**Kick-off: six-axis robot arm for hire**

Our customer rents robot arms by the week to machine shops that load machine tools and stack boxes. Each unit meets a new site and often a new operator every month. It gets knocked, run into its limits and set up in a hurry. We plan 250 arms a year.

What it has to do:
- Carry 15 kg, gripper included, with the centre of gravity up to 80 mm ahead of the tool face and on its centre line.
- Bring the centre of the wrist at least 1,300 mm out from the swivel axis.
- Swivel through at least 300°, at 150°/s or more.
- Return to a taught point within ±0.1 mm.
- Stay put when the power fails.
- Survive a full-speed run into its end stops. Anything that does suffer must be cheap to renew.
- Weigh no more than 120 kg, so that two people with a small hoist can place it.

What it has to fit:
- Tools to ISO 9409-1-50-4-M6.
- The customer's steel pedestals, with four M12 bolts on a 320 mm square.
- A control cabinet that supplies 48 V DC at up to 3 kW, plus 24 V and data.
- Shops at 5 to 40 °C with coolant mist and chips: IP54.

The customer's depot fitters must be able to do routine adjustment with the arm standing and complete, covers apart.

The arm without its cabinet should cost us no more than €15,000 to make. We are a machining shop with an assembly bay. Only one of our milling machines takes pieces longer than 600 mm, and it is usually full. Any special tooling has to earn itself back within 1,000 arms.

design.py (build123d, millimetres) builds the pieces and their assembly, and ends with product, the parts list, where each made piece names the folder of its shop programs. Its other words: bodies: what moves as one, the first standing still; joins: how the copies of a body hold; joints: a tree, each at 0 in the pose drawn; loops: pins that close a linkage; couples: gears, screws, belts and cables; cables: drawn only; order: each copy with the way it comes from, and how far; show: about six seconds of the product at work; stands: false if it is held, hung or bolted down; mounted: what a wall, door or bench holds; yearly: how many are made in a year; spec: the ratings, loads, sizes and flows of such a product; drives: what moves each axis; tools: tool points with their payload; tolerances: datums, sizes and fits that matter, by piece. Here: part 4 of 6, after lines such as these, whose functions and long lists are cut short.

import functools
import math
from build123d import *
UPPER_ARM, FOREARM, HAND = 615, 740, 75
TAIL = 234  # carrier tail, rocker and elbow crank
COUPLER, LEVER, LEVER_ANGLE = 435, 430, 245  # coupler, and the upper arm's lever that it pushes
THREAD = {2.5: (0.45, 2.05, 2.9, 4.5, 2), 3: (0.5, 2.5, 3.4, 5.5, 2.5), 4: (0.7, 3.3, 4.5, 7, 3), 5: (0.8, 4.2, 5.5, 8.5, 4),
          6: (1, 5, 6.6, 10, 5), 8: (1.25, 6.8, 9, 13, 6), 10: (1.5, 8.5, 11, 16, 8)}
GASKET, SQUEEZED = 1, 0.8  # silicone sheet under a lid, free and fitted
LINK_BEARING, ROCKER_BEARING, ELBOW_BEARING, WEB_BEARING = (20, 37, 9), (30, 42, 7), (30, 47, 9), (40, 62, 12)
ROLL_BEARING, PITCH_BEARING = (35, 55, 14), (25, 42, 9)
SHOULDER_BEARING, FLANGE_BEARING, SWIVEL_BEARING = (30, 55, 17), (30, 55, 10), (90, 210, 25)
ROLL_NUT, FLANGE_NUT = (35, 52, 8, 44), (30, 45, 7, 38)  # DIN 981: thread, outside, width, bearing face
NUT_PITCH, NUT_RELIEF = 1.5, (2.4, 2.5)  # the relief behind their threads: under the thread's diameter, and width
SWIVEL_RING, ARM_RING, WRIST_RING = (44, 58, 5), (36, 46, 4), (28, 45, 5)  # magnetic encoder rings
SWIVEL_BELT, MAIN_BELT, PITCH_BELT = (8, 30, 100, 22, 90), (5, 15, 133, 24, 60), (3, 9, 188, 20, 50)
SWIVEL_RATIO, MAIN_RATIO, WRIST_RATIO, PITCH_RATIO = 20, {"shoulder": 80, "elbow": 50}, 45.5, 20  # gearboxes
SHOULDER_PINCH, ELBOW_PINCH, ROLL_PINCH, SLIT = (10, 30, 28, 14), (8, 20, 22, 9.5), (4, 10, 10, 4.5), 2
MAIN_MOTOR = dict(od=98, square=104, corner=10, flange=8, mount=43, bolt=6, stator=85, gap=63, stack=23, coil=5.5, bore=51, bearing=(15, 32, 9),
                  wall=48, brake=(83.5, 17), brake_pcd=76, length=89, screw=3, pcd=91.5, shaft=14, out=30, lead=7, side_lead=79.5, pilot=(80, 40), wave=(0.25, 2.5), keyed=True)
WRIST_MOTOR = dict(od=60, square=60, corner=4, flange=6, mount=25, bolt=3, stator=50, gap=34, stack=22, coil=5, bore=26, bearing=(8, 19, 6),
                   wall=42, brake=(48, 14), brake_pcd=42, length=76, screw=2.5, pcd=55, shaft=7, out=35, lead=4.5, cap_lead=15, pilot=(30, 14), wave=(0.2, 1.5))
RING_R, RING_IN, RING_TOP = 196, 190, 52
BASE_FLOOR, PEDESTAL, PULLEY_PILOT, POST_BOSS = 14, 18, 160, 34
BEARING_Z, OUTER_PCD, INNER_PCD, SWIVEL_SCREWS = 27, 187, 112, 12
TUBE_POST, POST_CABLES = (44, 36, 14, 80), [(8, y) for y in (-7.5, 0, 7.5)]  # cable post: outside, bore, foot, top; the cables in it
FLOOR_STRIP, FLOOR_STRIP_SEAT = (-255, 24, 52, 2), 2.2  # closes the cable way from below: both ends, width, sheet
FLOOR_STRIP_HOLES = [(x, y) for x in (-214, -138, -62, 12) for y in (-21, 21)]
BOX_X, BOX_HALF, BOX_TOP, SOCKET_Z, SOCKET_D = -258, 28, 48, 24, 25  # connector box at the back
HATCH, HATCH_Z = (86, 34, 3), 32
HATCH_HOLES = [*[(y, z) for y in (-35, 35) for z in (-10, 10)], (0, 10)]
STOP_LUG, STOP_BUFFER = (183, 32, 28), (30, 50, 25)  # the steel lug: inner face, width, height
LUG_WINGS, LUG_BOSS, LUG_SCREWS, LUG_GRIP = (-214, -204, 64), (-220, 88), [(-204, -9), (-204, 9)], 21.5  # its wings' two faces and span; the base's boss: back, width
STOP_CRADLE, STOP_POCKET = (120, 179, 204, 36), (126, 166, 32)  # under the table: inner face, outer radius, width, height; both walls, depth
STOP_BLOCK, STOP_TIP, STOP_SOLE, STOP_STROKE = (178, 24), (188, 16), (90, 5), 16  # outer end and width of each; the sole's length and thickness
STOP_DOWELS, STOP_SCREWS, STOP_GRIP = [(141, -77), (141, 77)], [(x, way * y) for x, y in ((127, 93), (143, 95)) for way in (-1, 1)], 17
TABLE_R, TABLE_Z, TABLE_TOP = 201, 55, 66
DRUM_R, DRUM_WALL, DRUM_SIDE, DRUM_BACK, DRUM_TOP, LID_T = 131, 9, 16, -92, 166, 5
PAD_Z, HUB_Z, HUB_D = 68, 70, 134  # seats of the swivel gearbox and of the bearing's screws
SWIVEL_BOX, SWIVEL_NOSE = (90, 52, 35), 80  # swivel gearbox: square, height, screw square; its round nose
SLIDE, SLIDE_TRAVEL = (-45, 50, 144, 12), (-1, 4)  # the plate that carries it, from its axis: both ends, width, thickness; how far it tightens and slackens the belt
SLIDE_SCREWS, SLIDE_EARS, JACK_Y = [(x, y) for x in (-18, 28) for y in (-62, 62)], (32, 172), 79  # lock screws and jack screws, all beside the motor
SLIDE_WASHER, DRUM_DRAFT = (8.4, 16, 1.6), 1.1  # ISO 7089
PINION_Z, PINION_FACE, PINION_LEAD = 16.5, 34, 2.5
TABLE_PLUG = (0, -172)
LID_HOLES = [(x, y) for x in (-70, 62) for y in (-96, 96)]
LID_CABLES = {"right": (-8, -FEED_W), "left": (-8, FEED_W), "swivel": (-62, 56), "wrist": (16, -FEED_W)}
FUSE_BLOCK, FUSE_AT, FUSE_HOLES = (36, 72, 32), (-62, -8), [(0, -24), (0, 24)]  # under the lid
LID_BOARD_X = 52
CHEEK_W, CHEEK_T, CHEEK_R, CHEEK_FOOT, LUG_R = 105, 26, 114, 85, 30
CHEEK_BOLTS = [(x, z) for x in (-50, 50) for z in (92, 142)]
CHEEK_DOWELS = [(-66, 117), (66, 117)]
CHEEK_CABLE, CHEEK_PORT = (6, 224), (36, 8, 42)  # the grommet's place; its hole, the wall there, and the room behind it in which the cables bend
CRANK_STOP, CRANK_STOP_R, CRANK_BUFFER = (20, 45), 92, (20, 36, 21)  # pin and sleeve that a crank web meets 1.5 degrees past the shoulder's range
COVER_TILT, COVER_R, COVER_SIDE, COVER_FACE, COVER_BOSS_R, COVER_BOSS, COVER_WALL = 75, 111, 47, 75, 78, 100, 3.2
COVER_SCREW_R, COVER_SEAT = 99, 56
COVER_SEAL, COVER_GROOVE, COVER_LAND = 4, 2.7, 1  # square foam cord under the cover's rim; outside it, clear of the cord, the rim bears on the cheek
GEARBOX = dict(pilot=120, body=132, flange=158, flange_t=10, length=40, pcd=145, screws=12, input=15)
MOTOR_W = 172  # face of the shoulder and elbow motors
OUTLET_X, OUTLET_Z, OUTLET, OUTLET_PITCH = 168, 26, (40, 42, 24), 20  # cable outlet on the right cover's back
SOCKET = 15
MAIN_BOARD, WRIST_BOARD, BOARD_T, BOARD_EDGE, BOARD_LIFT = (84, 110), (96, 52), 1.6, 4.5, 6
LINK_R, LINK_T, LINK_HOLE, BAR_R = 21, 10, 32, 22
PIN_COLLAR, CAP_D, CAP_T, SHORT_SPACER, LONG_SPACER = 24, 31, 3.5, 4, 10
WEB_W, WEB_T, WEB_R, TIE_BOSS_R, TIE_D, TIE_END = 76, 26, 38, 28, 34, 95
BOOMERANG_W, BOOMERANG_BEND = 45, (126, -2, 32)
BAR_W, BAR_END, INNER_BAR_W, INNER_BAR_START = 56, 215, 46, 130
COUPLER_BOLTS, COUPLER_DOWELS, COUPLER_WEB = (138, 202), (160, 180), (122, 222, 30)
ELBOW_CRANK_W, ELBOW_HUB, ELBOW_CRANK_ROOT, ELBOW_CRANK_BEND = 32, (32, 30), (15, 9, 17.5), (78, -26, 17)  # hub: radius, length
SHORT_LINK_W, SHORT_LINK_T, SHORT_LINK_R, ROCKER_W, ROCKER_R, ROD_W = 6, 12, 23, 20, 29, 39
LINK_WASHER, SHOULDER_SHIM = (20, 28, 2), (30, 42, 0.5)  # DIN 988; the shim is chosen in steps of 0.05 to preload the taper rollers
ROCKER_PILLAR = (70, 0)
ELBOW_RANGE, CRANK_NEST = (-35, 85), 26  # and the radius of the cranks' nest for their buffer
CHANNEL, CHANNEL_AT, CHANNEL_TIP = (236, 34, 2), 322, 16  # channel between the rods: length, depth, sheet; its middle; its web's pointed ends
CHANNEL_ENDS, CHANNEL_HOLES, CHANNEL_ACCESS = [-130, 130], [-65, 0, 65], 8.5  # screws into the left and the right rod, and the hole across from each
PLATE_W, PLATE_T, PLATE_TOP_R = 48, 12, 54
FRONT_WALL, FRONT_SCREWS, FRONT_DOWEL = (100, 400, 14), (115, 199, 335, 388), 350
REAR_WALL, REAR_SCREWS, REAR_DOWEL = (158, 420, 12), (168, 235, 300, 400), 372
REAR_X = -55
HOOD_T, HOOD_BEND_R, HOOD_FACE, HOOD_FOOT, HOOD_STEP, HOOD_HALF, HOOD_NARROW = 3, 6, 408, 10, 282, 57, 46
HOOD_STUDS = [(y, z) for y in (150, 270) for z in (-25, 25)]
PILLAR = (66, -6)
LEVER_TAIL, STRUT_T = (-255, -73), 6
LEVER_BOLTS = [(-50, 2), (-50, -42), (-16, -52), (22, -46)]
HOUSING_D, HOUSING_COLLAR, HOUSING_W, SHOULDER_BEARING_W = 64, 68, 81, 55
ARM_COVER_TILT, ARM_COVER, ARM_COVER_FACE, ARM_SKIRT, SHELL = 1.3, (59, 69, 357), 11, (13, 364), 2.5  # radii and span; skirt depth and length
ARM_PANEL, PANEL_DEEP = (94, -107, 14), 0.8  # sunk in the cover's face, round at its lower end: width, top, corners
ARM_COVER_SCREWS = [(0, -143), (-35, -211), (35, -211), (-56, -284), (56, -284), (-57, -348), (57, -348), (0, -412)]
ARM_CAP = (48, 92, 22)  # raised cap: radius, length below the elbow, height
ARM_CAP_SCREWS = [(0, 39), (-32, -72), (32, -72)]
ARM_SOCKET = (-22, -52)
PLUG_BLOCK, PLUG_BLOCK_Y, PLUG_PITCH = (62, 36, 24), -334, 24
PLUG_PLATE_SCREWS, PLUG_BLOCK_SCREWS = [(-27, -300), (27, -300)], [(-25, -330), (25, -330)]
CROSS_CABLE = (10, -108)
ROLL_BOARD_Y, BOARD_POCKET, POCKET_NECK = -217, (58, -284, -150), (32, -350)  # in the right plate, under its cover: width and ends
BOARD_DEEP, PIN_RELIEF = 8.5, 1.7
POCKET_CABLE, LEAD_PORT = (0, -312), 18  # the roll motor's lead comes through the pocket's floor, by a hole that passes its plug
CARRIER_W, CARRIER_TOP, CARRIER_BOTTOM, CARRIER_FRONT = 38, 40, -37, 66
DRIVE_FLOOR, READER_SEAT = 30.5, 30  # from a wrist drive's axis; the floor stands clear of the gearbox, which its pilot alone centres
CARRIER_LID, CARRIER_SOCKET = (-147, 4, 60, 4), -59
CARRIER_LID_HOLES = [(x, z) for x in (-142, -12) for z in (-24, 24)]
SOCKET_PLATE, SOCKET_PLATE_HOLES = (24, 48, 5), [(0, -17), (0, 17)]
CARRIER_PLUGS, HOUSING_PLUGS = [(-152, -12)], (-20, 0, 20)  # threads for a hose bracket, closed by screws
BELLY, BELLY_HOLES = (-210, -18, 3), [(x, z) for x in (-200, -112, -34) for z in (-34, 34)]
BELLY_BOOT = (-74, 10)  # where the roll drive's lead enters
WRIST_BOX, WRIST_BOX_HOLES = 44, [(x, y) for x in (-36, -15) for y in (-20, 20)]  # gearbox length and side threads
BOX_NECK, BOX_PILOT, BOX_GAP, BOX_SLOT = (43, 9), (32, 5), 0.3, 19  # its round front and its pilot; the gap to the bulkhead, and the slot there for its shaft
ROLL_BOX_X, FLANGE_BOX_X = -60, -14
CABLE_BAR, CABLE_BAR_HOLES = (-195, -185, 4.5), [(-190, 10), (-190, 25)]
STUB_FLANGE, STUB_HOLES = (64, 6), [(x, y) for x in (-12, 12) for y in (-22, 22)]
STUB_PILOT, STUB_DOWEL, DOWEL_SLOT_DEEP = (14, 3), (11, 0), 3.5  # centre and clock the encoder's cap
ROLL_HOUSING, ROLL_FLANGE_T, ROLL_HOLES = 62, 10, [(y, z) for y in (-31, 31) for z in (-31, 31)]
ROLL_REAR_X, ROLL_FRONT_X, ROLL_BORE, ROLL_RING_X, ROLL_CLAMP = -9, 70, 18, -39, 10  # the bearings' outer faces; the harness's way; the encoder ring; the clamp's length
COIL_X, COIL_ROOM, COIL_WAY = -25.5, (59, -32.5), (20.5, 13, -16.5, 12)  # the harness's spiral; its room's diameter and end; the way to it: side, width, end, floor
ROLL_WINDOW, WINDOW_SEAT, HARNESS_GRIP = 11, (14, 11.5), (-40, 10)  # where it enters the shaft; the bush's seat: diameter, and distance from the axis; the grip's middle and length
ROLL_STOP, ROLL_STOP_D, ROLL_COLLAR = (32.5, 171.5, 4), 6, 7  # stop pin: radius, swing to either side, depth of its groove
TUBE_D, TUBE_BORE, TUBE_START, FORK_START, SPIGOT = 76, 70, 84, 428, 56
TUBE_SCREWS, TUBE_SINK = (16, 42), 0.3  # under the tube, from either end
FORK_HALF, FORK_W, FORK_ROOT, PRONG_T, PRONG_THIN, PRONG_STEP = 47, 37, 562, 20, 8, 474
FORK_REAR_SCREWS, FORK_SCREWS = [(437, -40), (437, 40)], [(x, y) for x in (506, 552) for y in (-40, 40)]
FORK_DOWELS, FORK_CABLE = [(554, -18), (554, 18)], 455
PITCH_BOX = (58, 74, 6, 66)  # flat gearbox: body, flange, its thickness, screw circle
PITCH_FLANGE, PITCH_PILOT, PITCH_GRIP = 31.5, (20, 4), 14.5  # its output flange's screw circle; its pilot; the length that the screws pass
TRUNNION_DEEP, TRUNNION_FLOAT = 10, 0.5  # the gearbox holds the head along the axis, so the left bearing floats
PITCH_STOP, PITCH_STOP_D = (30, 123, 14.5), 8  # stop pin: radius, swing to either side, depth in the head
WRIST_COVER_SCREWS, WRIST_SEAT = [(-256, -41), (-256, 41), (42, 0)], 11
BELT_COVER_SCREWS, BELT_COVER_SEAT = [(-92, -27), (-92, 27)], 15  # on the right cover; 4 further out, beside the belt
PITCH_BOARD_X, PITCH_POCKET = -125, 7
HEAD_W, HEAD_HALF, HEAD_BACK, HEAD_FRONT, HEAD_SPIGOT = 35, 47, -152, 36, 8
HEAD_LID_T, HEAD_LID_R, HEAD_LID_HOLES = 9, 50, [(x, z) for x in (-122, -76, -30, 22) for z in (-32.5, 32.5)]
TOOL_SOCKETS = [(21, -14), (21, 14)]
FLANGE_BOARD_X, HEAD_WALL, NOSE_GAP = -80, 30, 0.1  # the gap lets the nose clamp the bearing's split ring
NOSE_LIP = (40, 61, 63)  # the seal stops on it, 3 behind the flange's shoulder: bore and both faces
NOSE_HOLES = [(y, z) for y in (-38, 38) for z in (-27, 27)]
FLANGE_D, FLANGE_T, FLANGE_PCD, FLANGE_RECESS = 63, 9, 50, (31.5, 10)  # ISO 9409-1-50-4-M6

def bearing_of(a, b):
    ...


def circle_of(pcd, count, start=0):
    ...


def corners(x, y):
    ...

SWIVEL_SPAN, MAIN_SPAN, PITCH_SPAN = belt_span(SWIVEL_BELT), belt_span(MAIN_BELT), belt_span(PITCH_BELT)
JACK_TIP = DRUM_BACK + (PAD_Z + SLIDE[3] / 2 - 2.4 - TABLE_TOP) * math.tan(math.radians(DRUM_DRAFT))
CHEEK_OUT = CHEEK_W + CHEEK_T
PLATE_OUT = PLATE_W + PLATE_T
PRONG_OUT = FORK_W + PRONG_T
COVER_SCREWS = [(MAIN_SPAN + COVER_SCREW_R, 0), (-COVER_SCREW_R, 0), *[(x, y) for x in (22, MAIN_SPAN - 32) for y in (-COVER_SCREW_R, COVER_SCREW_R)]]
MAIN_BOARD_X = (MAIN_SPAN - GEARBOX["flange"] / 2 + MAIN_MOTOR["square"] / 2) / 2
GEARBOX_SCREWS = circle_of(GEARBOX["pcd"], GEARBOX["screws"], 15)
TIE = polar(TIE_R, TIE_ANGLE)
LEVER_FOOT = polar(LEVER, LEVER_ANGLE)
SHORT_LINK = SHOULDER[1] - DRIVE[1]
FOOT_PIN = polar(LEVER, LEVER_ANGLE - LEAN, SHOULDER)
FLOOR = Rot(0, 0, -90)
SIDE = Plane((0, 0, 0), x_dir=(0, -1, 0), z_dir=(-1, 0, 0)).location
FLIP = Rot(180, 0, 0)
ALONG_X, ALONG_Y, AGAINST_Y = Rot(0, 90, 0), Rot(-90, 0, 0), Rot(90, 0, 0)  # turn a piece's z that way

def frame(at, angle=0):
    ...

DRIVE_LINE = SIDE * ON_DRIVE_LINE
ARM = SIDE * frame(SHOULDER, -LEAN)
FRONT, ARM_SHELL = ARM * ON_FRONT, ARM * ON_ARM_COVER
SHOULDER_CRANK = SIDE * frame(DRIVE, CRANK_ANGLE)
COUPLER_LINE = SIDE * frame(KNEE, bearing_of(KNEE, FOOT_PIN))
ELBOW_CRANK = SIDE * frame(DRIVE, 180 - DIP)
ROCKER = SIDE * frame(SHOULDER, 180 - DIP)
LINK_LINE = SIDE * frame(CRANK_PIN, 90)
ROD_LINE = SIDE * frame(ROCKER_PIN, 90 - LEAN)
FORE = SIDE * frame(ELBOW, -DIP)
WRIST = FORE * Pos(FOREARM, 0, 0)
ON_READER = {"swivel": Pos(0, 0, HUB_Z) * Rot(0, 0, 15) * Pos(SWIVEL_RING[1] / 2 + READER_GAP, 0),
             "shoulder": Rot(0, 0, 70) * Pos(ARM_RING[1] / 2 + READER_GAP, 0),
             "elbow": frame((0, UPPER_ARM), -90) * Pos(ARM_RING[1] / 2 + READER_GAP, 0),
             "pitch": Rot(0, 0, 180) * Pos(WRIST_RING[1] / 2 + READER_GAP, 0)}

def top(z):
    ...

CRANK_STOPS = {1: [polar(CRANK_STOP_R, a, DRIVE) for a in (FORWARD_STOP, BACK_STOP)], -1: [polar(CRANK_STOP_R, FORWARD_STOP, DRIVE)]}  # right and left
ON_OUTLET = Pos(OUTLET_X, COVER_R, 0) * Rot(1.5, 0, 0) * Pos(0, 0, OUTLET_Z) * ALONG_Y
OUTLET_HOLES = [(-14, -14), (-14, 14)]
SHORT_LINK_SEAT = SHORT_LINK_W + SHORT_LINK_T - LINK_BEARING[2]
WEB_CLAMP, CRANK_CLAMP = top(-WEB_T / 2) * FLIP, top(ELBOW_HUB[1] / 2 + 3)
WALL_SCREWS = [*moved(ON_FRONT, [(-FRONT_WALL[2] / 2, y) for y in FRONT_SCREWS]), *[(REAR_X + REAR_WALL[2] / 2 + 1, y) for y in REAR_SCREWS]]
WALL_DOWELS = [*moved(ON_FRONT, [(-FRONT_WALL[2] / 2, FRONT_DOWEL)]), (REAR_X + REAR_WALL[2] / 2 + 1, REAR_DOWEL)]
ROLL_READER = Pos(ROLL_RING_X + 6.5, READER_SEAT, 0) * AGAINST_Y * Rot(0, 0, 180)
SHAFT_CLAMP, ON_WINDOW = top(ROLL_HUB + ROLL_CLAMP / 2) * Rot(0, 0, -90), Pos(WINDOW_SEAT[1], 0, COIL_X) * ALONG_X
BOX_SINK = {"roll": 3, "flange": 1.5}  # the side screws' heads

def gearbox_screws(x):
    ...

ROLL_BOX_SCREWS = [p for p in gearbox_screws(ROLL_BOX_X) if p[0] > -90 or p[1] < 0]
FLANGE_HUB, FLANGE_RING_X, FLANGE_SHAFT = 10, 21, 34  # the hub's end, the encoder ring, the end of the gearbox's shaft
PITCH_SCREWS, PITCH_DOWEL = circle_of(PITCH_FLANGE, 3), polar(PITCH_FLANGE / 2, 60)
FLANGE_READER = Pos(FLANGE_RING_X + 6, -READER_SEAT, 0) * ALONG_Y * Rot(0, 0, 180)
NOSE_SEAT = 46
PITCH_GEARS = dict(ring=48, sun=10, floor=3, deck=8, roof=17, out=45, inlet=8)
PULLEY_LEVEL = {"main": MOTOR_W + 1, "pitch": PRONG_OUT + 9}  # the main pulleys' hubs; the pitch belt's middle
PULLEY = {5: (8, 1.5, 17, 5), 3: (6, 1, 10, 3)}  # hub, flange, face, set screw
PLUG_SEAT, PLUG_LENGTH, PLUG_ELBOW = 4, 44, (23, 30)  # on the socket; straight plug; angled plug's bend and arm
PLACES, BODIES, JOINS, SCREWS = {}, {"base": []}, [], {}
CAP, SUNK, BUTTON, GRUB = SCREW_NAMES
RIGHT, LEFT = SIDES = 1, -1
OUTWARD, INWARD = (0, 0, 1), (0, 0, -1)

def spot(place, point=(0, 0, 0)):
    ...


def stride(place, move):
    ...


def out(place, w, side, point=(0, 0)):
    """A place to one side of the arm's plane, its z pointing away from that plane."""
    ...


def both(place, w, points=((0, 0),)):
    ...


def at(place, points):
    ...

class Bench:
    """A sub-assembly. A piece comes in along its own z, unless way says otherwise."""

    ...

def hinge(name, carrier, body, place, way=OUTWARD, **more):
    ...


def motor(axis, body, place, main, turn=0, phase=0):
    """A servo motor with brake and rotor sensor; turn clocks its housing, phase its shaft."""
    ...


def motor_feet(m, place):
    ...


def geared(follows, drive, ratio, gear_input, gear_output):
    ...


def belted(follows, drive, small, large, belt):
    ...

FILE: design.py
def build_base(robot):
    foot, strip = Bench("base"), FLOOR * top(FLOOR_STRIP_SEAT) * FLIP
    base = foot.put("base", "Base", FLOOR)
    foot.put("base", "Floor strip", strip, travel=20)
    foot.screws("base", SUNK, 3, 8, *at(strip * top(FLOOR_STRIP[3]), FLOOR_STRIP_HOLES))
    robot.take(foot, FLOOR)
    robot.put("base", "Stop lug", FLOOR * top(RING_TOP))
    robot.screws("base", CAP, 6, 30, *at(FLOOR * top(RING_TOP - STOP_LUG[2] + LUG_GRIP), LUG_SCREWS), locked=True)
    post = robot.put("base", "Cable post", FLOOR * top(TUBE_POST[2]), press=base)
    robot.put("base", "Base socket", FLOOR * Pos(BOX_X, 0, SOCKET_Z) * Rot(0, -90, 0), travel=20)
    hatch = robot.gasket("base", "Hatch gasket", FLOOR * Pos(RING_R + 1, 0, HATCH_Z) * ALONG_X)
    robot.put("base", "Hatch", hatch, travel=20)
    robot.screws("base", SUNK, 4, 12, *at(hatch * top(HATCH[2]), [(-z, y) for y, z in HATCH_HOLES]))
    fixed = robot.put("base", "Fixed pulley", FLOOR * top(PEDESTAL), travel=80)
    robot.bearing("Swivel bearing", FLOOR * top(BEARING_Z), "base", "turret")
    robot.screws("base", CAP, 8, 40, *at(FLOOR * top(BEARING_Z + SWIVEL_BEARING[2] - 8.6), circle_of(OUTER_PCD, SWIVEL_SCREWS, 15)))
    belt = robot.put("turret", "Swivel belt", FLOOR * Pos(-SWIVEL_SPAN, 0, PEDESTAL + 1 + SWIVEL_BELT[1] / 2), travel=80)
    robot.put("base", "Table seal", FLOOR * top(RING_TOP), glue=base)

    table, cradle, stop = Bench("table"), Bench("swivel stop"), FLOOR * top(RING_TOP)
    holder = cradle.put("turret", "Stop cradle", stop)
    cradle.put("turret", "Stop block", stop)
    sole = stop * Pos(sum(STOP_POCKET[:2]) / 2, 0, STOP_SOLE[1] - STOP_POCKET[2])
    cradle.put("turret", "Stop buffer", *at(sole, [(0, way * (STOP_BLOCK[1] + STOP_BUFFER[1]) / 2) for way in SIDES]), glue=holder)
    turret = table.put("turret", "Turret", FLOOR)
    table.put("turret", "Dowel 20x45", *at(stop * top(10) * FLIP, STOP_DOWELS), press=turret)
    table.take(cradle, stop, INWARD, 60)
    table.screws("turret", CAP, 6, 25, *at(stop * FLIP * top(STOP_GRIP), STOP_SCREWS), locked=True)
    table.screws("turret", SUNK, 4, 8, FLOOR * Pos(*TABLE_PLUG, TABLE_TOP))
    robot.take(table, FLOOR)
    robot.screws("turret", CAP, 8, 30, *at(FLOOR * top(HUB_Z - 8.5), circle_of(INNER_PCD, SWIVEL_SCREWS)))
    robot.put("base", "Swivel encoder ring", FLOOR * top(HUB_Z + 1), travel=110, glue=post)
    robot.reader("turret", FLOOR * ON_READER["swivel"], 110)
    robot.put("base", "Post grommet", FLOOR * top(TUBE_POST[3]), travel=110, press=post)
    hinge("swivel", "base", "turret", FLOOR * top(BEARING_Z + SWIVEL_BEARING[2] / 2), range=[-170, 170])

    box, foot = Bench("swivel gearbox"), FLOOR * Pos(-SWIVEL_SPAN, 0, PAD_Z)
    _, output, sun = box.unit(("turret", "Swivel gearbox", foot), ("swivel pinion", "Swivel gearbox output", foot), ("swivel rotor", "Swivel gearbox input", foot))
    box.put("turret", "Swivel slide", foot, way=INWARD, travel=70)
    box.screws("turret", SUNK, 6, 25, *[foot * Pos(*p, 0.3) * FLIP for p in corners(SWIVEL_BOX[2], SWIVEL_BOX[2])], locked=True)
    pinion = box.put("swivel pinion", "Swivel pinion", foot * top(PINION_Z - PAD_Z), way=INWARD)
    box.pin_caps("swivel pinion", foot * top(PINION_Z + 4 - PAD_Z) * FLIP)
    robot.take(box, FLOOR, travel=160)
    face = foot * top(SWIVEL_BOX[1]) * FLIP
    hinge("swivel pinion", "turret", "swivel pinion", foot, INWARD)
    robot.take(motor("swivel", "turret", face, True, turn=-90), face, INWARD, 90)
    robot.screws("turret", CAP, 6, 20, *motor_feet(MAIN_MOTOR, face))
    robot.put("turret", "Slide washer", *at(foot * top(SLIDE[3]), SLIDE_SCREWS), travel=20)
    robot.screws("turret", CAP, 8, 25, *at(foot * top(SLIDE[3] + SLIDE_WASHER[2]), SLIDE_SCREWS))
    robot.screws("turret", GRUB, 6, 30, *[FLOOR * Pos(JACK_TIP - 30, y, PAD_Z + SLIDE[3] / 2) * Rot(0, -90, 0) for y in (-JACK_Y, JACK_Y)], locked=True)
    belted("swivel pinion", "swivel", pinion, fixed, belt)
    geared("swivel rotor", "swivel pinion", SWIVEL_RATIO, sun, output)

    lid, seat = Bench("drum lid"), robot.gasket("turret", "Drum gasket", FLOOR * top(DRUM_TOP))
    lid.put("turret", "Drum lid", seat)
    for name, cables in (("Feed grommet", ("right", "left")), ("Lid grommet", ("swivel", "wrist"))):
        lid.put("turret", name, *at(seat * top(LID_T), [LID_CABLES[c] for c in cables]), travel=15)
    lid.put("turret", "Fuse block", seat * Pos(*FUSE_AT), way=INWARD)
    lid.screws("turret", SUNK, 4, 12, *at(seat * Pos(*FUSE_AT, LID_T), FUSE_HOLES))
    lid.board("turret", "Main driver board", MAIN_BOARD, seat * frame((LID_BOARD_X, 0), -90) * FLIP, 12, sealed=True)
    robot.take(lid, FLOOR, travel=80)
    robot.screws("turret", SUNK, 4, 12, *at(seat * top(LID_T), LID_HOLES))


def build_cheek(robot, side, name):
    """The two cheeks are lined up on mandrels through their bores before their dowel holes are reamed."""
    cheek = Bench(name.lower())
    plate = cheek.put("turret", name, SIDE * top(side * CHEEK_W))
    cheek.put("turret", "Cover seal", out(DRIVE_LINE, CHEEK_OUT - COVER_GROOVE, side), travel=20, glue=plate)
    cheek.put("turret", f"{name} grommet", out(SIDE, CHEEK_OUT, side, CHEEK_CABLE), travel=35, press=plate)
    for stop in CRANK_STOPS[side]:
        dowel = cheek.put("turret", "Dowel 20x45", out(SIDE, CHEEK_W + CRANK_STOP[1] / 2, side, stop) * FLIP, press=plate)
        cheek.put("turret", "Crank buffer", out(SIDE, CHEEK_W, side, stop) * FLIP, travel=30, glue=dowel)
    robot.take(cheek, SIDE, (0, 0, side), 120)
    robot.screws("turret", CAP, 10, 30, *[out(SIDE, CHEEK_OUT - 11, side, p) for p in CHEEK_BOLTS])
    robot.put("turret", "Dowel 8x35", *[out(SIDE, CHEEK_OUT - 35, side, p) for p in CHEEK_DOWELS], press="Turret-1")


def shoulder_linkage():
    crank, coupler, body = Bench("shoulder linkage"), Bench("coupler"), "shoulder crank"
    tie = SHOULDER_CRANK * Pos(*TIE)
    shaft = crank.put(body, "Tie shaft", tie)
    for side, plate, web in ((RIGHT, "Right boomerang", "Idle web"), (LEFT, "Left boomerang", "Driven web")):
        crank.put(body, plate, SHOULDER_CRANK * top(side * BOOMERANG_W), way=(0, 0, side), press=shaft)
        crank.put(body, web, SHOULDER_CRANK * top(side * WEB_W), way=(0, 0, side), press=shaft)
    crank.shaft_caps(body, *both(tie, TIE_END))
    crank.bearing("Web bearing", SHOULDER_CRANK * top(WEB_W + WEB_T - WEB_BEARING[2]), body, "elbow crank", "Idle web-1", "Elbow gearbox output-1")

    web = coupler.put("coupler", "Coupler web", COUPLER_LINE)
    seat = LINK_T - LINK_BEARING[2]
    coupler.put("upper arm", "Foot sleeve", COUPLER_LINE * Pos(COUPLER, 0, -INNER_BAR_W - seat))
    for side in SIDES:
        bar = coupler.put("coupler", "Coupler bar", out(COUPLER_LINE, INNER_BAR_W, side))
        coupler.bearing("Link bearing", out(COUPLER_LINE, INNER_BAR_W + seat, side, (COUPLER, 0)), "coupler", "upper arm", housing=bar)
        bar = coupler.put("coupler", "Knee bar", out(COUPLER_LINE, BAR_W, side))
        coupler.bearing("Link bearing", out(COUPLER_LINE, BAR_W + seat, side), "coupler", body, housing=bar)
    coupler.screws("coupler", SUNK, 8, 35, *both(COUPLER_LINE, BAR_W + LINK_T, [(x, 0) for x in COUPLER_BOLTS]), locked=True)
    coupler.put("coupler", "Dowel 8x30", *both(COUPLER_LINE, INNER_BAR_W - 12, [(x, 0) for x in COUPLER_DOWELS]), press=web)
    coupler.put(body, "Link washer", *both(COUPLER_LINE, BOOMERANG_W + LINK_T), way=INWARD, travel=15)
    crank.take(coupler, COUPLER_LINE, (1, 0, 0), 400)
    crank.put(body, "Knee pin", *both(COUPLER_LINE, BOOMERANG_W), way=INWARD, travel=30)
    crank.pin_caps(body, *both(COUPLER_LINE, BAR_W + LINK_T))
    hinge(body, "turret", body, SHOULDER_CRANK)
    hinge("knee", body, "coupler", COUPLER_LINE)
    return crank


def elbow_linkage():
    bench, crank, seat = Bench("elbow linkage"), "elbow crank", LINK_T - ROCKER_BEARING[2]
    low, high = LINK_LINE, LINK_LINE * Pos(SHORT_LINK, 0)
    bench.put(crank, "Crank pin", low)
    bench.put("rocker", "Rocker pin", high)
    bench.put("turret", "Rocker sleeve", ROCKER * top(-ROCKER_W - seat))
    bench.put("rocker", "Rocker pillar", ROCKER * Pos(*ROCKER_PILLAR))
    # The controller also keeps the angle between upper arm and forearm within 30 to 150, and raises this lower end from -35 to 0 as the shoulder goes from 65 to 85
    hinge("elbow", "turret", "rocker", ROCKER, range=list(ELBOW_RANGE))
    hinge(crank, "turret", crank, ELBOW_CRANK)
    for side, name in zip(SIDES, ("right link", "left link")):
        link = bench.put(name, "Short link", out(low, SHORT_LINK_W, side))
        hinge(f"{name} pin", crank, name, low * top(side * (SHORT_LINK_W + SHORT_LINK_T / 2)))
        for place, body in ((low, crank), (high, "rocker")):
            bench.bearing("Link bearing", out(place, SHORT_LINK_SEAT, side), name, body, housing=link)
            bench.put(body, "Short spacer" if body == crank else "Link washer", out(place, SHORT_LINK_W + SHORT_LINK_T, side))
        bench.put(crank, "Long spacer", out(low, ELBOW_CRANK_W - LONG_SPACER, side))
        plate = bench.put("rocker", "Rocker plate", out(ROCKER, ROCKER_W, side))
        bench.bearing("Rocker bearing", out(ROCKER, ROCKER_W + seat, side), "rocker", "turret", housing=plate)
        bench.put("rocker", "Long spacer", out(high, ROCKER_W + LINK_T, side))
    bench.put(crank, "Elbow crank", ELBOW_CRANK * top(ELBOW_CRANK_W))
    idle = bench.put(crank, "Idle crank", ELBOW_CRANK * top(-ELBOW_CRANK_W), way=INWARD)
    bench.bearing("Rocker bearing", out(ELBOW_CRANK, ELBOW_CRANK_W + seat, LEFT), crank, "shoulder crank", housing=idle)
    bench.pin_caps(crank, *both(low, ELBOW_CRANK_W + LINK_T))
    bench.screws("rocker", SUNK, 5, 20, *both(ROCKER, ROCKER_W + LINK_T, [ROCKER_PILLAR]))
    return bench


MAIN_BOARDS = {side: out(DRIVE_LINE, CHEEK_OUT, side, (MAIN_BOARD_X, 0)) * Rot(0, 0, 90 - 90 * side) for side in SIDES}
OUTLET_SOCKETS = at(out(DRIVE_LINE, CHEEK_OUT, RIGHT) * ON_OUTLET * Pos(OUTLET[0] / 2, 0, OUTLET[2] / 2) * ALONG_X, [(0, -OUTLET_PITCH / 2), (0, OUTLET_PITCH / 2)])


def build_main_drive(robot, axis, side, crank_frame):
    crank, wheel, rotor = f"{axis} crank", f"{axis} pulley", f"{axis} rotor"
    seat, face = out(DRIVE_LINE, CHEEK_OUT, side, (MAIN_SPAN, 0)), out(DRIVE_LINE, MOTOR_W, side)
    box = f"{axis.capitalize()} gearbox"
    _, output, sun = robot.unit(("turret", box, seat), (crank, f"{box} output", out(crank_frame, CHEEK_OUT, side)), (wheel, f"{box} input", seat), travel=130)
    robot.screws("turret", CAP, 6, 25, *at(seat * top(GEARBOX["flange_t"]), GEARBOX_SCREWS))
    if side == LEFT:
        robot.pinch(crank, "Driven web-1", output, crank_frame * top(-WEB_W) * WEB_CLAMP, SHOULDER_PINCH)
    else:
        hub = crank_frame * top(ELBOW_CRANK_W) * CRANK_CLAMP
        robot.pinch(crank, "Elbow crank-1", output, hub, ELBOW_PINCH, [stride(hub, (0, 60, 0)), stride(SIDE, (-600, 0, 0))])
    robot.board("turret", "Main driver board", MAIN_BOARD, MAIN_BOARDS[side], 16)
    feet, phase = corners(MAIN_MOTOR["mount"], MAIN_MOTOR["mount"]), 180 / MAIN_BELT[3] * (MAIN_BELT[2] % 2)
    robot.put("turret", "Motor spacer", *at(out(DRIVE_LINE, CHEEK_OUT, side), feet))
    robot.take(motor(axis, "turret", face, True, turn=90 if side == RIGHT else 180, phase=phase), face, travel=120)
    robot.screws("turret", CAP, 6, 55, *at(face, feet))
    level = top(PULLEY_LEVEL["main"] - MOTOR_W)
    small = robot.pulley(rotor, "Motor pulley", MAIN_BELT, MAIN_MOTOR["shaft"], face * level * Rot(0, 0, phase))
    large = robot.pulley(wheel, "Gearbox pulley", MAIN_BELT, GEARBOX["input"], face * level * Pos(MAIN_SPAN, 0))
    belt = robot.belt("turret", "Main belt", face * level * top(18))
    hinge(wheel, "turret", wheel, seat)
    geared(wheel, crank, side * MAIN_RATIO[axis], sun, output)
    belted(rotor, wheel, small, large, belt)


def build_turret_covers(robot):
    right, place = Bench("right turret cover"), out(DRIVE_LINE, CHEEK_OUT, RIGHT)
    right.put("turret", "Right turret cover", place)
    right.put("turret", "Cable outlet", place * ON_OUTLET)
    right.screws("turret", BUTTON, 3, 10, *[place * ON_OUTLET * Pos(*p, -COVER_WALL) * FLIP for p in OUTLET_HOLES])
    for socket_place in OUTLET_SOCKETS:
        right.connector("turret", socket_place)
    robot.take(right, place, travel=100)
    robot.put("turret", "Left turret cover", out(DRIVE_LINE, CHEEK_OUT, LEFT), travel=100)
    robot.screws("turret", CAP, 5, 70, *both(DRIVE_LINE, CHEEK_OUT + COVER_SEAT, COVER_SCREWS))


def wrist_drive(axis, body, output_name, face, turn, phase):
    """A geared motor whose shaft points forward from face; turn clocks the motor, phase the shaft."""
    bench, box = Bench(f"{axis} drive"), face * Rot(0, -90, 0)
    moved_body = "forearm" if axis == "roll" else "tool flange"
    _, output, sun = bench.unit((body, "Wrist gearbox", box), (moved_body, output_name, box * Rot(0, 0, phase)), (f"{axis} rotor", "Wrist gearbox input", box))
    seat = box * top(WRIST_BOX) * FLIP
    bench.take(motor(axis, body, seat, False, turn), seat, INWARD, 60)
    bench.screws(body, CAP, 3, 12, *motor_feet(WRIST_MOTOR, seat))
    geared(f"{axis} rotor", axis, WRIST_RATIO, sun, output)
    return bench


CARRIER_TOP_FACE = FORE * Pos(0, CARRIER_TOP) * ALONG_Y
CARRIER_PLUG = CARRIER_TOP_FACE * Pos(CARRIER_SOCKET, 0, SQUEEZED + CARRIER_LID[3] + SOCKET_PLATE[2]) * Rot(0, 0, 180)
BELLY_FACE = FORE * Pos(0, CARRIER_BOTTOM) * AGAINST_Y
BOX_ENTRY = (-BOX_PILOT[1] - 1, 0, 0)


def carrier():
    bench, body = Bench("carrier"), "carrier"
    bench.put(body, "Carrier", FORE)
    bench.reader(body, FORE * ROLL_READER, 80, "Flat encoder reader")
    bench.take(wrist_drive("roll", body, "Roll gearbox output", FORE * Pos(ROLL_BOX_X, 0), 0, 90), FORE, path=[BOX_ENTRY, (0, -90, 0)])
    bench.screws(body, BUTTON, 5, 12, *both(FORE, CARRIER_W - BOX_SINK["roll"], ROLL_BOX_SCREWS), locked=True)
    bench.put(body, "Cable bar", FORE, way=(0, -1, 0), travel=80)
    bench.screws(body, SUNK, 4, 16, *both(FORE, CARRIER_W, CABLE_BAR_HOLES))
    bench.screws(body, SUNK, 4, 8, *both(FORE, CARRIER_W, CARRIER_PLUGS))
    stub = bench.put(body, "Elbow stub", *both(FORE, CARRIER_W), travel=20)
    bench.put(body, "Dowel 3x8", out(FORE, PLATE_OUT - 5.3, LEFT, STUB_DOWEL), travel=15, press=stub)
    bench.screws(body, SUNK, 5, 16, *both(FORE, CARRIER_W + STUB_FLANGE[1], STUB_HOLES))
    bench.put(body, "Tail pin", FORE * Pos(-TAIL, 0), travel=100)
    bench.put(body, "Link washer", *both(FORE, CARRIER_W, [(-TAIL, 0)]), travel=20)
    return bench


def close_carrier(robot):
    """Once the forearm's harness is coiled round the roll shaft."""
    plate, socket_plate, body = Bench("belly plate"), Bench("socket plate"), "carrier"
    belly = robot.gasket(body, "Belly gasket", BELLY_FACE)
    sheet = plate.put(body, "Belly plate", belly)
    plate.put(body, "Belly boot", belly * Pos(*BELLY_BOOT, BELLY[2]), travel=15, press=sheet)
    robot.take(plate, belly, path=[(0, 0, 10), (-320, 0, 0)])
    robot.screws(body, BUTTON, 3, 10, *at(belly * top(BELLY[2]), BELLY_HOLES))
    robot.put(body, "Harness grip", FORE * Pos(HARNESS_GRIP[0], (CARRIER_TOP + READER_SEAT) / 2, COIL_WAY[0]), way=(0, 1, 0), travel=20, glue="Carrier-1")
    seat = robot.gasket(body, "Carrier gasket", CARRIER_TOP_FACE)
    robot.put(body, "Carrier lid", seat, travel=30)
    robot.screws(body, SUNK, 3, 10, *at(seat * top(CARRIER_LID[3]), CARRIER_LID_HOLES))
    socket_plate.put(body, "Socket plate", CARRIER_PLUG * top(-SOCKET_PLATE[2]))
    socket_plate.connector(body, CARRIER_PLUG)
    robot.take(socket_plate, seat, travel=30)
    robot.screws(body, SUNK, 3, 10, *at(CARRIER_PLUG, SOCKET_PLATE_HOLES))


POCKET_FLOOR = ARM_SHELL * top(PLATE_OUT - BOARD_DEEP)
ROLL_BOARD = POCKET_FLOOR * frame((0, ROLL_BOARD_Y), 90)
SHOULDER_READER, ELBOW_READER = ARM * top(-PLATE_W) * ON_READER["shoulder"], ARM * top(-PLATE_OUT) * ON_READER["elbow"] * FLIP


def arm_side(side, name):
    bench, body = Bench(name.lower()), "upper arm"
    plate = bench.put(body, name, ARM * top(side * PLATE_W))
    bench.put(body, "Arm lever", ARM * top(PLATE_OUT if side == RIGHT else -PLATE_OUT - LINK_T), way=(0, 0, side))
    housing = bench.put(body, "Shoulder housing", out(ARM, PLATE_W, side), press=plate)
    bench.screws(body, SUNK, 8, 20, *[out(ARM, PLATE_W, side, p) * FLIP for p in LEVER_BOLTS], locked=True)
    strut = out(ARM * frame(LEVER_TAIL, bearing_of(LEVER_TAIL, LEVER_FOOT)), PLATE_OUT, side)
    bench.put(body, "Strut", strut * top(LINK_T))
    bench.put(body, "Strut pin", strut, way=INWARD)
    bench.pin_caps(body, strut * top(LINK_T + STRUT_T))
    bench.put(body, "Inner seal", out(ARM, PLATE_W + 0.5, side), way=INWARD, press=housing)
    bench.put(body, "Arm grommet" if side == RIGHT else "Twin grommet", out(ARM_SHELL, PLATE_OUT, side, CROSS_CABLE), travel=25)
    if side == LEFT:
        bench.reader(body, SHOULDER_READER)
    else:
        bench.put(body, "Plate grommet", POCKET_FLOOR * Pos(*POCKET_CABLE), travel=20)
    return bench, housing


def upper_arm():
    """Built on the shoulder shaft, where the shims are tried with both ends of it in the open."""
    bench, front, rear, body = Bench("upper arm"), Bench("front wall"), Bench("rear wall"), "upper arm"
    bench.take(elbow_linkage(), ARM)
    bench.put("turret", "Shoulder shaft", ARM, travel=290)
    for side in SIDES:
        rings = Bench(f"{'right' if side == RIGHT else 'left'} sleeve")
        sleeve_copy = rings.put("turret", "Encoder sleeve", out(ARM, ROCKER_W + LINK_T, side))
        if side == LEFT:
            rings.put("turret", "Arm encoder ring", out(ARM, PLATE_W - 1 - ARM_RING[2], side), way=INWARD, glue=sleeve_copy)
        rings.put("turret", "Elbow buffer", out(ARM, ELBOW_CRANK_W + 0.5, side), way=INWARD, glue=sleeve_copy)
        bench.take(rings, ARM, (0, 0, side), 120)
    left_side, left_housing = arm_side(LEFT, "Left arm plate")
    bench.take(left_side, ARM, INWARD, 150)
    hood = front.put(body, "Hood", FRONT)
    studs = at(FRONT * Pos(HOOD_T, 0) * Rot(0, -90, 0), [(z, y) for y, z in HOOD_STUDS])
    front.put(body, "Hood stud", *studs, way=INWARD, travel=30, press=hood)
    wall = front.put(body, "Front wall", FRONT * Pos(-FRONT_WALL[2] / 2, 0), way=(-1, 0, 0))
    front.put(body, "Hood nut", *[p * top(HOOD_T + FRONT_WALL[2]) for p in studs], travel=20)
    front.put(body, "Dowel 5x20", *both(ARM, PLATE_W - 9.5, WALL_DOWELS[:1]), press=wall)
    wall = rear.put(body, "Rear wall", ARM * Pos(REAR_X + REAR_WALL[2] / 2 + 1, 0))
    rear.put(body, "Dowel 5x20", *both(ARM, PLATE_W - 9.5, WALL_DOWELS[1:]), press=wall)
    rear.put(body, "Elbow pad", ARM * Pos(REAR_X + REAR_WALL[2] / 2 + 1, REAR_WALL[1]) * ALONG_Y, travel=20, glue=wall)
    bench.take(front, ARM, travel=150)
    bench.take(rear, ARM, travel=150)
    bench.put(body, "Arm pillar", ARM * Pos(*PILLAR), travel=150)
    bench.take(carrier(), ARM, travel=150)
    right_side, right_housing = arm_side(RIGHT, "Right arm plate")
    bench.take(right_side, ARM, travel=150)
    bench.screws(body, SUNK, 5, 25, *both(ARM, PLATE_OUT, [*WALL_SCREWS, PILLAR]))
    for side, plate, housing in zip(SIDES, ("Right arm plate-1", "Left arm plate-1"), (right_housing, left_housing)):
        bench.put("turret", "Shoulder shim", out(ARM, SHOULDER_BEARING_W - SHOULDER_SHIM[2], side), travel=90)
        bench.bearing("Shoulder bearing", out(ARM, SHOULDER_BEARING_W, side), body, "turret", housing=housing, travel=90)
        bench.put(body, "Shoulder seal", out(ARM, HOUSING_W, side) * FLIP, way=INWARD, travel=70, press=housing)
        bench.put("turret", "Shoulder spacer", out(ARM, SHOULDER_BEARING_W + SHOULDER_BEARING[2], side), travel=70)
        bench.bearing("Elbow bearing", out(FORE, PLATE_OUT - ELBOW_BEARING[2], side), body, "carrier", housing=plate)
        cap = bench.shaft_caps("carrier", out(FORE, PLATE_OUT, side), name="Shaft cap" if side == RIGHT else "Encoder cap")
    bench.put("carrier", "Arm encoder ring", out(FORE, PLATE_OUT + 1.5, LEFT), travel=20, glue=cap)
    bench.reader(body, ELBOW_READER)
    return bench


ARM_FACE = ARM_SHELL * top(PLATE_OUT + ARM_COVER_FACE)
ARM_PLUG = ARM_FACE * Pos(*ARM_SOCKET, ARM_CAP[2]) * Rot(0, 0, 180)
PANEL_FLOOR = ARM_FACE * top(-PANEL_DEEP)
BLOCK_SOCKETS = [PANEL_FLOOR * Pos(x, PLUG_BLOCK_Y - PLUG_BLOCK[1] / 2, PLUG_BLOCK[2] / 2) * AGAINST_Y for x in (-PLUG_PITCH / 2, PLUG_PITCH / 2)]


def mechanism():
    """The upper arm with both linkages; it is slid into the left cheek, and the right cheek closes it."""
    bench, body, foot = Bench("mechanism"), "upper arm", SIDE * Pos(*FOOT_PIN)
    bench.take(shoulder_linkage(), FLOOR)
    bench.take(upper_arm(), FLOOR, travel=900)
    bench.put(body, "Short spacer", *both(foot, INNER_BAR_W + LINK_T), way=(-1, 0.2, 0), travel=80)
    bench.put(body, "Foot pin", foot, travel=220)
    bench.pin_caps(body, *both(foot, PLATE_OUT + LINK_T + STRUT_T))
    hinge("shoulder", "turret", body, ARM, INWARD, range=[-25, 85])
    hinge("elbow pivot", body, "carrier", FORE)
    hinge("rocker pin", "rocker", "rods", ROD_LINE)

    for side, name, screws in ((LEFT, "Left rod", CHANNEL_ENDS), (RIGHT, "Rod", CHANNEL_HOLES)):
        rod = bench.put("rods", name, out(ROD_LINE, ROD_W, side), travel=30)
        for x, inner in ((0, "rocker"), (UPPER_ARM, "carrier")):
            bench.bearing("Link bearing", out(ROD_LINE, ROD_W + LINK_T - LINK_BEARING[2], side, (x, 0)), "rods", inner, housing=rod, travel=20)
            bench.pin_caps(inner, out(ROD_LINE, ROD_W + LINK_T, side, (x, 0)))
        if side == LEFT:
            bench.put("rods", "Rod channel", ROD_LINE * Pos(CHANNEL_AT, CHANNEL[1] - 12) * AGAINST_Y, way=(0, 1, 0), travel=80)
        bench.screws("rods", BUTTON, 4, 8, *[out(ROD_LINE, ROD_W - CHANNEL[2], side, (CHANNEL_AT + x, 0)) * FLIP for x in screws],
                     then=[stride(ROD_LINE, (0, 0, -side * 4 * ROD_W))], locked=True)
    bench.put("rods", "Blanking plug", *[out(ROD_LINE, ROD_W + LINK_T, LEFT, (CHANNEL_AT + x, 0)) for x in CHANNEL_HOLES], travel=25, press="Left rod-1")
    return bench


def build_arm_covers(robot):
    body = "upper arm"
    robot.board(body, "Wrist driver board", WRIST_BOARD, ROLL_BOARD, 5, lift=0, sealed=True)
    robot.put(body, "Arm seal", ARM_SHELL * top(PLATE_OUT), glue="Right arm plate-1")
    robot.put(body, "Right arm cover", ARM_SHELL * top(PLATE_OUT))
    robot.put(body, "Left arm cover", ARM_SHELL * Rot(0, 180, 0) * top(PLATE_OUT))
    robot.screws(body, CAP, 4, 12, *both(ARM_SHELL, PLATE_OUT + 3, ARM_COVER_SCREWS), out(ARM_SHELL, PLATE_OUT + 3, LEFT, ARM_CAP_SCREWS[0]))
    robot.put(body, "Arm cap", ARM_FACE)
    robot.screws(body, CAP, 3, 35, *at(ARM_FACE * top(ARM_CAP[2] - 6), ARM_CAP_SCREWS))
    robot.put(body, "Plug block", PANEL_FLOOR)
    robot.screws(body, SUNK, 3, 20, *at(PANEL_FLOOR * top(3), PLUG_PLATE_SCREWS))
    robot.screws(body, CAP, 3, 35, *at(PANEL_FLOOR * top(PLUG_BLOCK[2] - 6), PLUG_BLOCK_SCREWS))
    for place in (ARM_PLUG, *BLOCK_SOCKETS):
        robot.connector(body, place)


HEAD_TOP = WRIST * Pos(0, HEAD_HALF + SQUEEZED) * ALONG_Y
FLANGE_BOARD = HEAD_TOP * Pos(FLANGE_BOARD_X, 0) * FLIP


def head():
    bench, front, lid, body, axis = Bench("head"), Bench("nose"), Bench("head lid"), "head", WRIST * ALONG_X
    block = bench.put(body, "Head", WRIST)
    bench.put(body, "Dowel 8x20", out(WRIST, HEAD_W - PITCH_STOP[2], LEFT, (0, -PITCH_STOP[0])), press=block)
    bench.reader(body, WRIST * FLANGE_READER, 90, "Flat encoder reader")
    bench.take(wrist_drive("flange", body, "Flange gearbox output", WRIST * Pos(FLANGE_BOX_X, 0), -90, 180), WRIST, path=[BOX_ENTRY, (0, 90, 0)])
    nose = front.put(body, "Nose", axis)
    front.put(body, "Flange seal", axis * top(NOSE_LIP[1]) * FLIP, press=nose)
    _, inner = front.bearing("Flange bearing", axis * top(HEAD_FRONT + HEAD_SPIGOT), body, "tool flange", way=INWARD)
    flange = front.put("tool flange", "Tool flange", axis, press=inner)
    front.put("tool flange", "Flange nut", axis * top(HEAD_FRONT + HEAD_SPIGOT) * FLIP)
    front.put("tool flange", "Wrist encoder ring", axis * top(FLANGE_RING_X), way=INWARD, glue=flange)
    bench.take(front, axis, travel=60)
    bench.screws(body, CAP, 5, 20, *at(axis * top(NOSE_SEAT), [(z, y) for y, z in NOSE_HOLES]))
    bench.put("tool flange", "Pin cap", axis * top(HAND - FLANGE_RECESS[1]), travel=20)
    bench.screws("tool flange", SUNK, 5, 45, axis * top(HAND - FLANGE_RECESS[1] + CAP_T), locked=True)
    bench.screws(body, BUTTON, 5, 12, *both(WRIST, HEAD_W - BOX_SINK["flange"], gearbox_screws(FLANGE_BOX_X)), locked=True)
    bench.gasket(body, "Head gasket", HEAD_TOP * top(-SQUEEZED))
    lid.put(body, "Head lid", HEAD_TOP)
    lid.put(body, "Tool socket", *at(HEAD_TOP * top(HEAD_LID_T), TOOL_SOCKETS), travel=15)
    lid.board(body, "Wrist driver board", WRIST_BOARD, FLANGE_BOARD, 6, lift=0)
    bench.take(lid, HEAD_TOP, travel=40)
    bench.screws(body, CAP, 2.5, 12, *at(HEAD_TOP * top(HEAD_LID_T - 4), HEAD_LID_HOLES))
    return bench


PITCH_BOARD = out(WRIST, PRONG_OUT - PITCH_POCKET, LEFT, (PITCH_BOARD_X, 0))
PITCH_READER = out(WRIST, PRONG_OUT, LEFT) * ON_READER["pitch"]

def fork():
    bench, driven, body = Bench("fork"), Bench("right prong"), "forearm"
    root = bench.put(body, "Fork root", FORE)
    bench.take(head(), WRIST, (1, 0, 0))
    face, level = WRIST * Pos(-PITCH_SPAN, 0, FORK_W), PULLEY_LEVEL["pitch"] - FORK_W
    pitch_motor = motor("pitch", body, face, False)
    small = pitch_motor.pulley("pitch rotor", "Pitch motor pulley", PITCH_BELT, WRIST_MOTOR["shaft"], face * top(level - 12))
    driven.put(body, "Right prong", out(WRIST, FORK_W, RIGHT))
    driven.take(pitch_motor, face, INWARD, 60)
    driven.screws(body, CAP, 3, 16, *motor_feet(WRIST_MOTOR, face))
    bench.take(driven, WRIST, travel=120)
    bench.put("head", "Dowel 6x12", out(WRIST, HEAD_W - 7, RIGHT, PITCH_DOWEL), press="Head-1")
    prong_copy = bench.put(body, "Left prong", out(WRIST, FORK_W, LEFT))
    bench.screws(body, SUNK, 5, 20, *both(FORE, FORK_W + PRONG_THIN, FORK_REAR_SCREWS))
    bench.screws(body, SUNK, 5, 30, *both(FORE, PRONG_OUT, FORK_SCREWS))
    bench.put(body, "Dowel 5x20", *both(FORE, FORK_W - 9.5, FORK_DOWELS), press=root)
    seat = out(WRIST, FORK_W, RIGHT)
    _, output, sun = bench.unit((body, "Pitch gearbox", seat), ("head", "Pitch gearbox output", seat), ("pitch pulley", "Pitch gearbox input", seat))
    bench.screws(body, CAP, 3, 12, *at(seat * top(PRONG_T - 2), circle_of(PITCH_BOX[3], 6, 30)))
    bench.screws("head", CAP, 6, 25, *at(WRIST * top(HEAD_W + PITCH_GRIP), PITCH_SCREWS), locked=True)  # their friction holds 70 N m
    bench.bearing("Pitch bearing", out(WRIST, PRONG_OUT - PITCH_BEARING[2], LEFT), body, "head", housing=prong_copy)
    trunnion = bench.put("head", "Trunnion", out(WRIST, HEAD_W - TRUNNION_DEEP, LEFT), press="Head-1")
    bench.put("head", "Wrist encoder ring", out(WRIST, PRONG_OUT + 1, LEFT), travel=20, glue=trunnion)
    bench.reader(body, PITCH_READER)
    bench.board(body, "Wrist driver board", WRIST_BOARD, PITCH_BOARD, 12, sealed=True)
    large = bench.pulley("pitch pulley", "Pitch gearbox pulley", PITCH_BELT, PITCH_GEARS["inlet"], seat * top(level + 12) * FLIP, INWARD)
    belt = bench.belt(body, "Pitch belt", face * top(level))
    for side, name in zip(SIDES, ("Right wrist cover", "Left wrist cover")):
        bench.put(body, name, out(WRIST, PRONG_OUT, side))
    bench.screws(body, CAP, 4, 25, *at(WRIST * top(PRONG_OUT + BELT_COVER_SEAT), BELT_COVER_SCREWS))
    bench.screws(body, CAP, 4, 20, *both(WRIST, PRONG_OUT + WRIST_SEAT, WRIST_COVER_SCREWS))
    hinge("pitch pulley", body, "pitch pulley", seat)
    geared("pitch pulley", "pitch", PITCH_RATIO, sun, output)
    belted("pitch rotor", "pitch pulley", small, large, belt)
    return bench


def build_forearm(robot):
    spindle, case, arm, body, axis = Bench("roll spindle"), Bench("roll housing"), Bench("forearm"), "forearm", FORE * ALONG_X
    down, face, width = axis * Rot(0, 0, -90), CARRIER_FRONT + ROLL_FLANGE_T, ROLL_BEARING[2]
    hinge("roll", "carrier", body, axis * top((ROLL_REAR_X + ROLL_FRONT_X) / 2), range=[-170, 170])
    hinge("pitch", body, "head", WRIST, range=[-120, 120])
    hinge("flange", "head", "tool flange", WRIST * ALONG_X * top(HEAD_FRONT + HEAD_SPIGOT + FLANGE_BEARING[2] / 2), range=[-300, 300])
    shaft = spindle.put(body, "Roll shaft", down)
    housing = case.put("carrier", "Roll housing", axis)
    case.bearing("Roll bearing", axis * top(ROLL_FRONT_X - width), "carrier", body, housing, shaft)
    case.put("carrier", "Roll seal", axis * top(face) * FLIP, way=INWARD, travel=20, press=housing)
    case.put("carrier", "Dowel 6x12", axis * Pos(ROLL_STOP[0], 0, face - 7.5), travel=20, press=housing)
    case.screws("carrier", SUNK, 3, 6, *[axis * Pos(x, CARRIER_TOP, face - ROLL_FLANGE_T / 2) * ALONG_Y for x in HOUSING_PLUGS])
    spindle.take(case, axis, INWARD, 150)
    spindle.bearing("Roll bearing", axis * top(ROLL_REAR_X + width) * FLIP, "carrier", body, housing, travel=80)
    spindle.put(body, "Roll nut", axis * top(ROLL_REAR_X) * FLIP)
    spindle.put(body, "Wrist encoder ring", axis * top(ROLL_RING_X), way=INWARD, glue=shaft)
    spindle.put(body, "Window bush", down * ON_WINDOW, travel=15, press=shaft)
    robot.take(spindle, axis, travel=140)
    robot.screws("carrier", CAP, 5, 20, *at(axis * top(face - 5.2), ROLL_HOLES))
    robot.pinch(body, shaft, "Roll gearbox output-1", down * SHAFT_CLAMP, ROLL_PINCH, [stride(down, (90, 0, 0))])
    locks = lambda places: [down * Pos(TUBE_D / 2 - TUBE_SINK, 0, x) * ALONG_X for x in places]
    arm.take(fork(), axis)
    tube = arm.put(body, "Forearm tube", down * top(TUBE_START), way=INWARD, travel=80, glue="Fork root-1")
    arm.screws(body, SUNK, 4, 8, *locks(FORK_START - x for x in TUBE_SCREWS))
    JOINS.append([tube, shaft, "glue"])
    robot.take(arm, axis)
    robot.screws(body, SUNK, 4, 8, *locks(TUBE_START + x for x in TUBE_SCREWS))


ROBOT = Bench("robot")
build_base(ROBOT)
build_cheek(ROBOT, LEFT, "Left cheek")
ROBOT.take(mechanism(), SIDE, path=[(0, 0, CHEEK_T + 2), (0, 600, 0)])
build_cheek(ROBOT, RIGHT, "Right cheek")
ROBOT.shaft_caps("turret", *both(ARM, CHEEK_OUT))
build_main_drive(ROBOT, "shoulder", LEFT, SHOULDER_CRANK)
build_main_drive(ROBOT, "elbow", RIGHT, ELBOW_CRANK)
build_arm_covers(ROBOT)
build_turret_covers(ROBOT)
build_forearm(ROBOT)
close_carrier(ROBOT)
ROBOT.put("turret", "Straight plug", *[p * top(PLUG_SEAT) for p in OUTLET_SOCKETS], travel=20)
ROBOT.put("upper arm", "Straight plug", *[p * top(PLUG_SEAT) for p in BLOCK_SOCKETS], travel=20)
ROBOT.put("upper arm", "Angled plug", ARM_PLUG * top(PLUG_SEAT), travel=20)
ROBOT.put("carrier", "Angled plug", CARRIER_PLUG * top(PLUG_SEAT), travel=20)

# ======== Materials and what is bought
# 42CrMo4 is bought quenched and tempered. The foundry hardens the castings to T6 before they are machined, which is no step here
ALU, HARD_ALU, CASTING, SHEET, STEEL, STAINLESS = "aluminium 6061-T6", "aluminium 7075-T6", "aluminium A356", "aluminium 5052-H32", "alloy steel 42CrMo4", "stainless steel 303"
GREY, POWDER, BLACK, TURQUOISE = "#3a3a3c anodised aluminium", "#3a3a3c paint", "#18181a anodised aluminium", "#22b5b8 plastic"
MADE = {
    (CASTING, POWDER): ["Base", "Turret"],
    (ALU, GREY): ["Hatch", "Drum lid", "Swivel slide", "Right cheek", "Left cheek", "Knee bar", "Coupler bar", "Coupler web", "Short link", "Rocker plate", "Rod", "Left rod", "Idle crank",
                  "Right arm plate", "Left arm plate", "Front wall", "Rear wall", "Arm pillar", "Rocker pillar", "Arm lever", "Strut", "Shoulder housing", "Carrier", "Cable bar", "Carrier lid",
                  "Socket plate", "Belly plate", "Roll housing", "Fixed pulley", "Forearm tube", "Fork root", "Right prong", "Left prong", "Head", "Head lid", "Nose"],
    (HARD_ALU, GREY): ["Idle web", "Driven web", "Right boomerang", "Left boomerang", "Pin cap"],
    (HARD_ALU, "aluminium"): ["Stop cradle"],
    (ALU, BLACK): ["Main motor flange", "Main motor housing", "Main motor cap", "Wrist motor flange", "Wrist motor housing", "Wrist motor cap"],
    (ALU, "aluminium"): ["Cable post", "Motor spacer"],
    (SHEET, GREY): ["Hood", "Floor strip"],
    (SHEET, BLACK): ["Rod channel"],
    (STEEL, "steel"): ["Main motor shaft", "Wrist motor shaft"],
    (STEEL, "chrome"): ["Tie shaft"],
    ("hardened shaft steel", "ground steel"): ["Shoulder shaft", "Foot pin", "Tail pin"],
    (STEEL, "blackened steel"): ["Knee pin", "Strut pin", "Crank pin", "Rocker pin", "Elbow stub", "Trunnion", "Tool flange", "Elbow crank", "Roll shaft", "Stop block", "Stop lug"],
    (STAINLESS, "stainless steel"): ["Shaft cap", "Encoder cap", "Short spacer", "Long spacer", "Foot sleeve", "Rocker sleeve", "Encoder sleeve", "Shoulder spacer"],
    ("ABS", TURQUOISE): ["Right turret cover", "Left turret cover", "Right arm cover", "Left arm cover", "Arm cap", "Right wrist cover", "Left wrist cover"],
    ("silicone", "black rubber"): ["Hatch gasket", "Drum gasket", "Carrier gasket", "Belly gasket", "Head gasket"],
    (ALU, "#22b5b8 paint"): ["Plug block", "Cable outlet"],
    ("FR4", "green plastic"): ["Main driver board", "Wrist driver board"],
}


def bought(name, grams, material="steel", finish="steel", **more):
    return {"bought": name, "material": material, "finish": finish, "grams": grams, **more}


def thread(d, place, deep, male=False, pitch=None):
    """From place, down its z."""
    return {"male": male, "d": d, "pitch": pitch or THREAD[d][0], "from": spot(place), "to": spot(place, (0, 0, -deep))}


def rings(piece, name, outer, inner, **more):
    return {f"{piece} outer ring": bought(name, outer, "bearing steel", "ground steel"), f"{piece} inner ring": bought(name, inner, "bearing steel", "ground steel", **more)}


def ball_bearing(piece, code, size, grams, kind="deep groove"):
    return rings(piece, f"{kind} ball bearing {code}-2RS, {size[0]} x {size[1]} x {size[2]}", round(0.6 * grams, 1), round(0.4 * grams, 1))


def brake_parts(name, m, torque, grams):
    holding = f"spring-applied brake {torque} N m, 24 V, bore {m['shaft']}, {m['brake'][0]} x {m['brake'][1]}"
    return {f"{name} brake": bought(holding, grams[0], finish="zinc steel"), f"{name} brake disc": bought(holding, grams[1], finish="blackened steel")}


def motor_parts(size, m, torque, watts, brake, grams):
    name = f"frameless servo motor {m['stator']} x {m['stack']}, bore {m['bore']}, {torque} N m at 4000 rpm, 0.12 N m/A, 48 V, {watts} W"
    return {f"{size} stator": bought(name, grams[0], "laminated silicon steel"), f"{size} windings": bought(name, grams[1], "copper, potted", "copper"),
            f"{size} rotor": bought(name, grams[2], "steel ring with neodymium magnets", "nickel"),
            **brake_parts(size, m, brake, grams[3:5]),
            f"{size} wave washer": bought(f"wave spring washer for a {m['bearing'][1]} mm bearing seat, {m['wave'][0]} thick, free height {m['wave'][1]}", grams[5], "spring steel", flexible=True)}


def pulley_part(belt, which, bore, grams):
    hub, _, _, screw = PULLEY[belt[0]]
    threads = [thread(screw, Pos(bore / 2 + 1.5 * screw, 0, hub / 2) * ALONG_X, 5)]
    return bought(f"timing pulley HTD {belt[0]}M, {belt[3 + which]} teeth, {belt[1]} mm belt, bore {bore} with {'flat' if belt is PITCH_BELT else 'keyway'}", grams, "aluminium 6061", "aluminium", threads=threads)


def belt_part(belt, cord, grams):
    return bought(f"timing belt HTD {belt[0]}M, {cord} cord, {belt[1]} wide, endless, {belt[0] * belt[2]} long, {belt[2]} teeth", grams, "rubber", "black rubber", flexible=True)


def buffer_part(shape, size, hardness, grams):
    return bought(f"polyurethane buffer {shape} {' x '.join(map(str, size))}, {hardness}", grams, "rubber", "black rubber")


def nut_part(code, size, grams):
    return bought(f"bearing lock nut DIN981 {code}, M{size[0]} x {NUT_PITCH}, set with thread lock", grams, threads=[thread(size[0], top(size[2]), size[2], pitch=NUT_PITCH)])


def seal_part(size, grams):
    return bought(f"rotary shaft seal {size[0]} x {size[1]} x {size[2]}, nbr", grams, "rubber", "black rubber")


def ring_part(size, grams):
    return bought(f"absolute magnetic encoder ring {size[1]}, bore {size[0]}, 18 bit", grams, finish="blackened steel")


def main_gearbox_parts(axis):
    """Planets first, then a cycloidal stage; this frame bears 1000 N m at starts and twice that when the brake falls."""
    name, piece = f"low-backlash planetary cycloidal gearbox {GEARBOX['body']}, {MAIN_RATIO[axis]}:1, 420 N m, splined shaft DIN5480", f"{axis.capitalize()} gearbox"
    return {piece: bought(name, 3800, finish="blackened steel"), f"{piece} input": bought(name, 130), f"{piece} output": bought(name, 2700)}


def grommet_part(hole, wall, cables, grams):
    return bought(f"slit rubber grommet for a {hole} mm hole, {wall} mm wall, {cables}", grams, "rubber", "black rubber", flexible=True)


def foam_part(section, grams):
    return bought(f"closed-cell EPDM foam strip {section}, self-adhesive, joined to a ring", grams, "foam", "black rubber")


def socket_part(name, d, tail, pitch, grams, *more):
    return bought(name, grams, "brass, nickel plated", "nickel", threads=[thread(d, top(0), tail, True, pitch), *more])


SWIVEL_BOX_NAME = f"low-backlash planetary gearbox {SWIVEL_BOX[0]}, {SWIVEL_RATIO}:1, 90 N m"
WRIST_BOX_NAME = f"low-backlash planetary gearbox 60, {WRIST_RATIO}:1, 40 N m"
PITCH_BOX_NAME = f"flat planetary gearbox {PITCH_BOX[0]}, {PITCH_RATIO}:1, 30 N m, with output bearings and a through-bolted flange"
PLUG_THREAD, PLUG_RATING = [thread(SOCKET, top(8), 8, pitch=1)], "63 V, four power contacts of 14 A and five signal contacts of 3.6 A"
BOUGHT = {
    **rings("Swivel bearing", "bolted crossed roller bearing 90 x 210 x 25, static 76.8 kN", 3041, 1859,
            threads=[thread(8, p, SWIVEL_BEARING[2]) for p in at(top(SWIVEL_BEARING[2]), circle_of(INNER_PCD, SWIVEL_SCREWS))]),
    **rings("Flange bearing", "crossed roller bearing 30 x 55 x 10, split outer ring, 8.36 kN", 70.7, 49.3),
    **rings("Shoulder bearing", "taper roller bearing 32006, 30 x 55 x 17", 56, 114),
    **rings("Roll bearing", "taper roller bearing 32907, 35 x 55 x 14", 40, 80),
    "Roll nut": nut_part("KM7", ROLL_NUT, 55), "Flange nut": nut_part("KM6", FLANGE_NUT, 38),
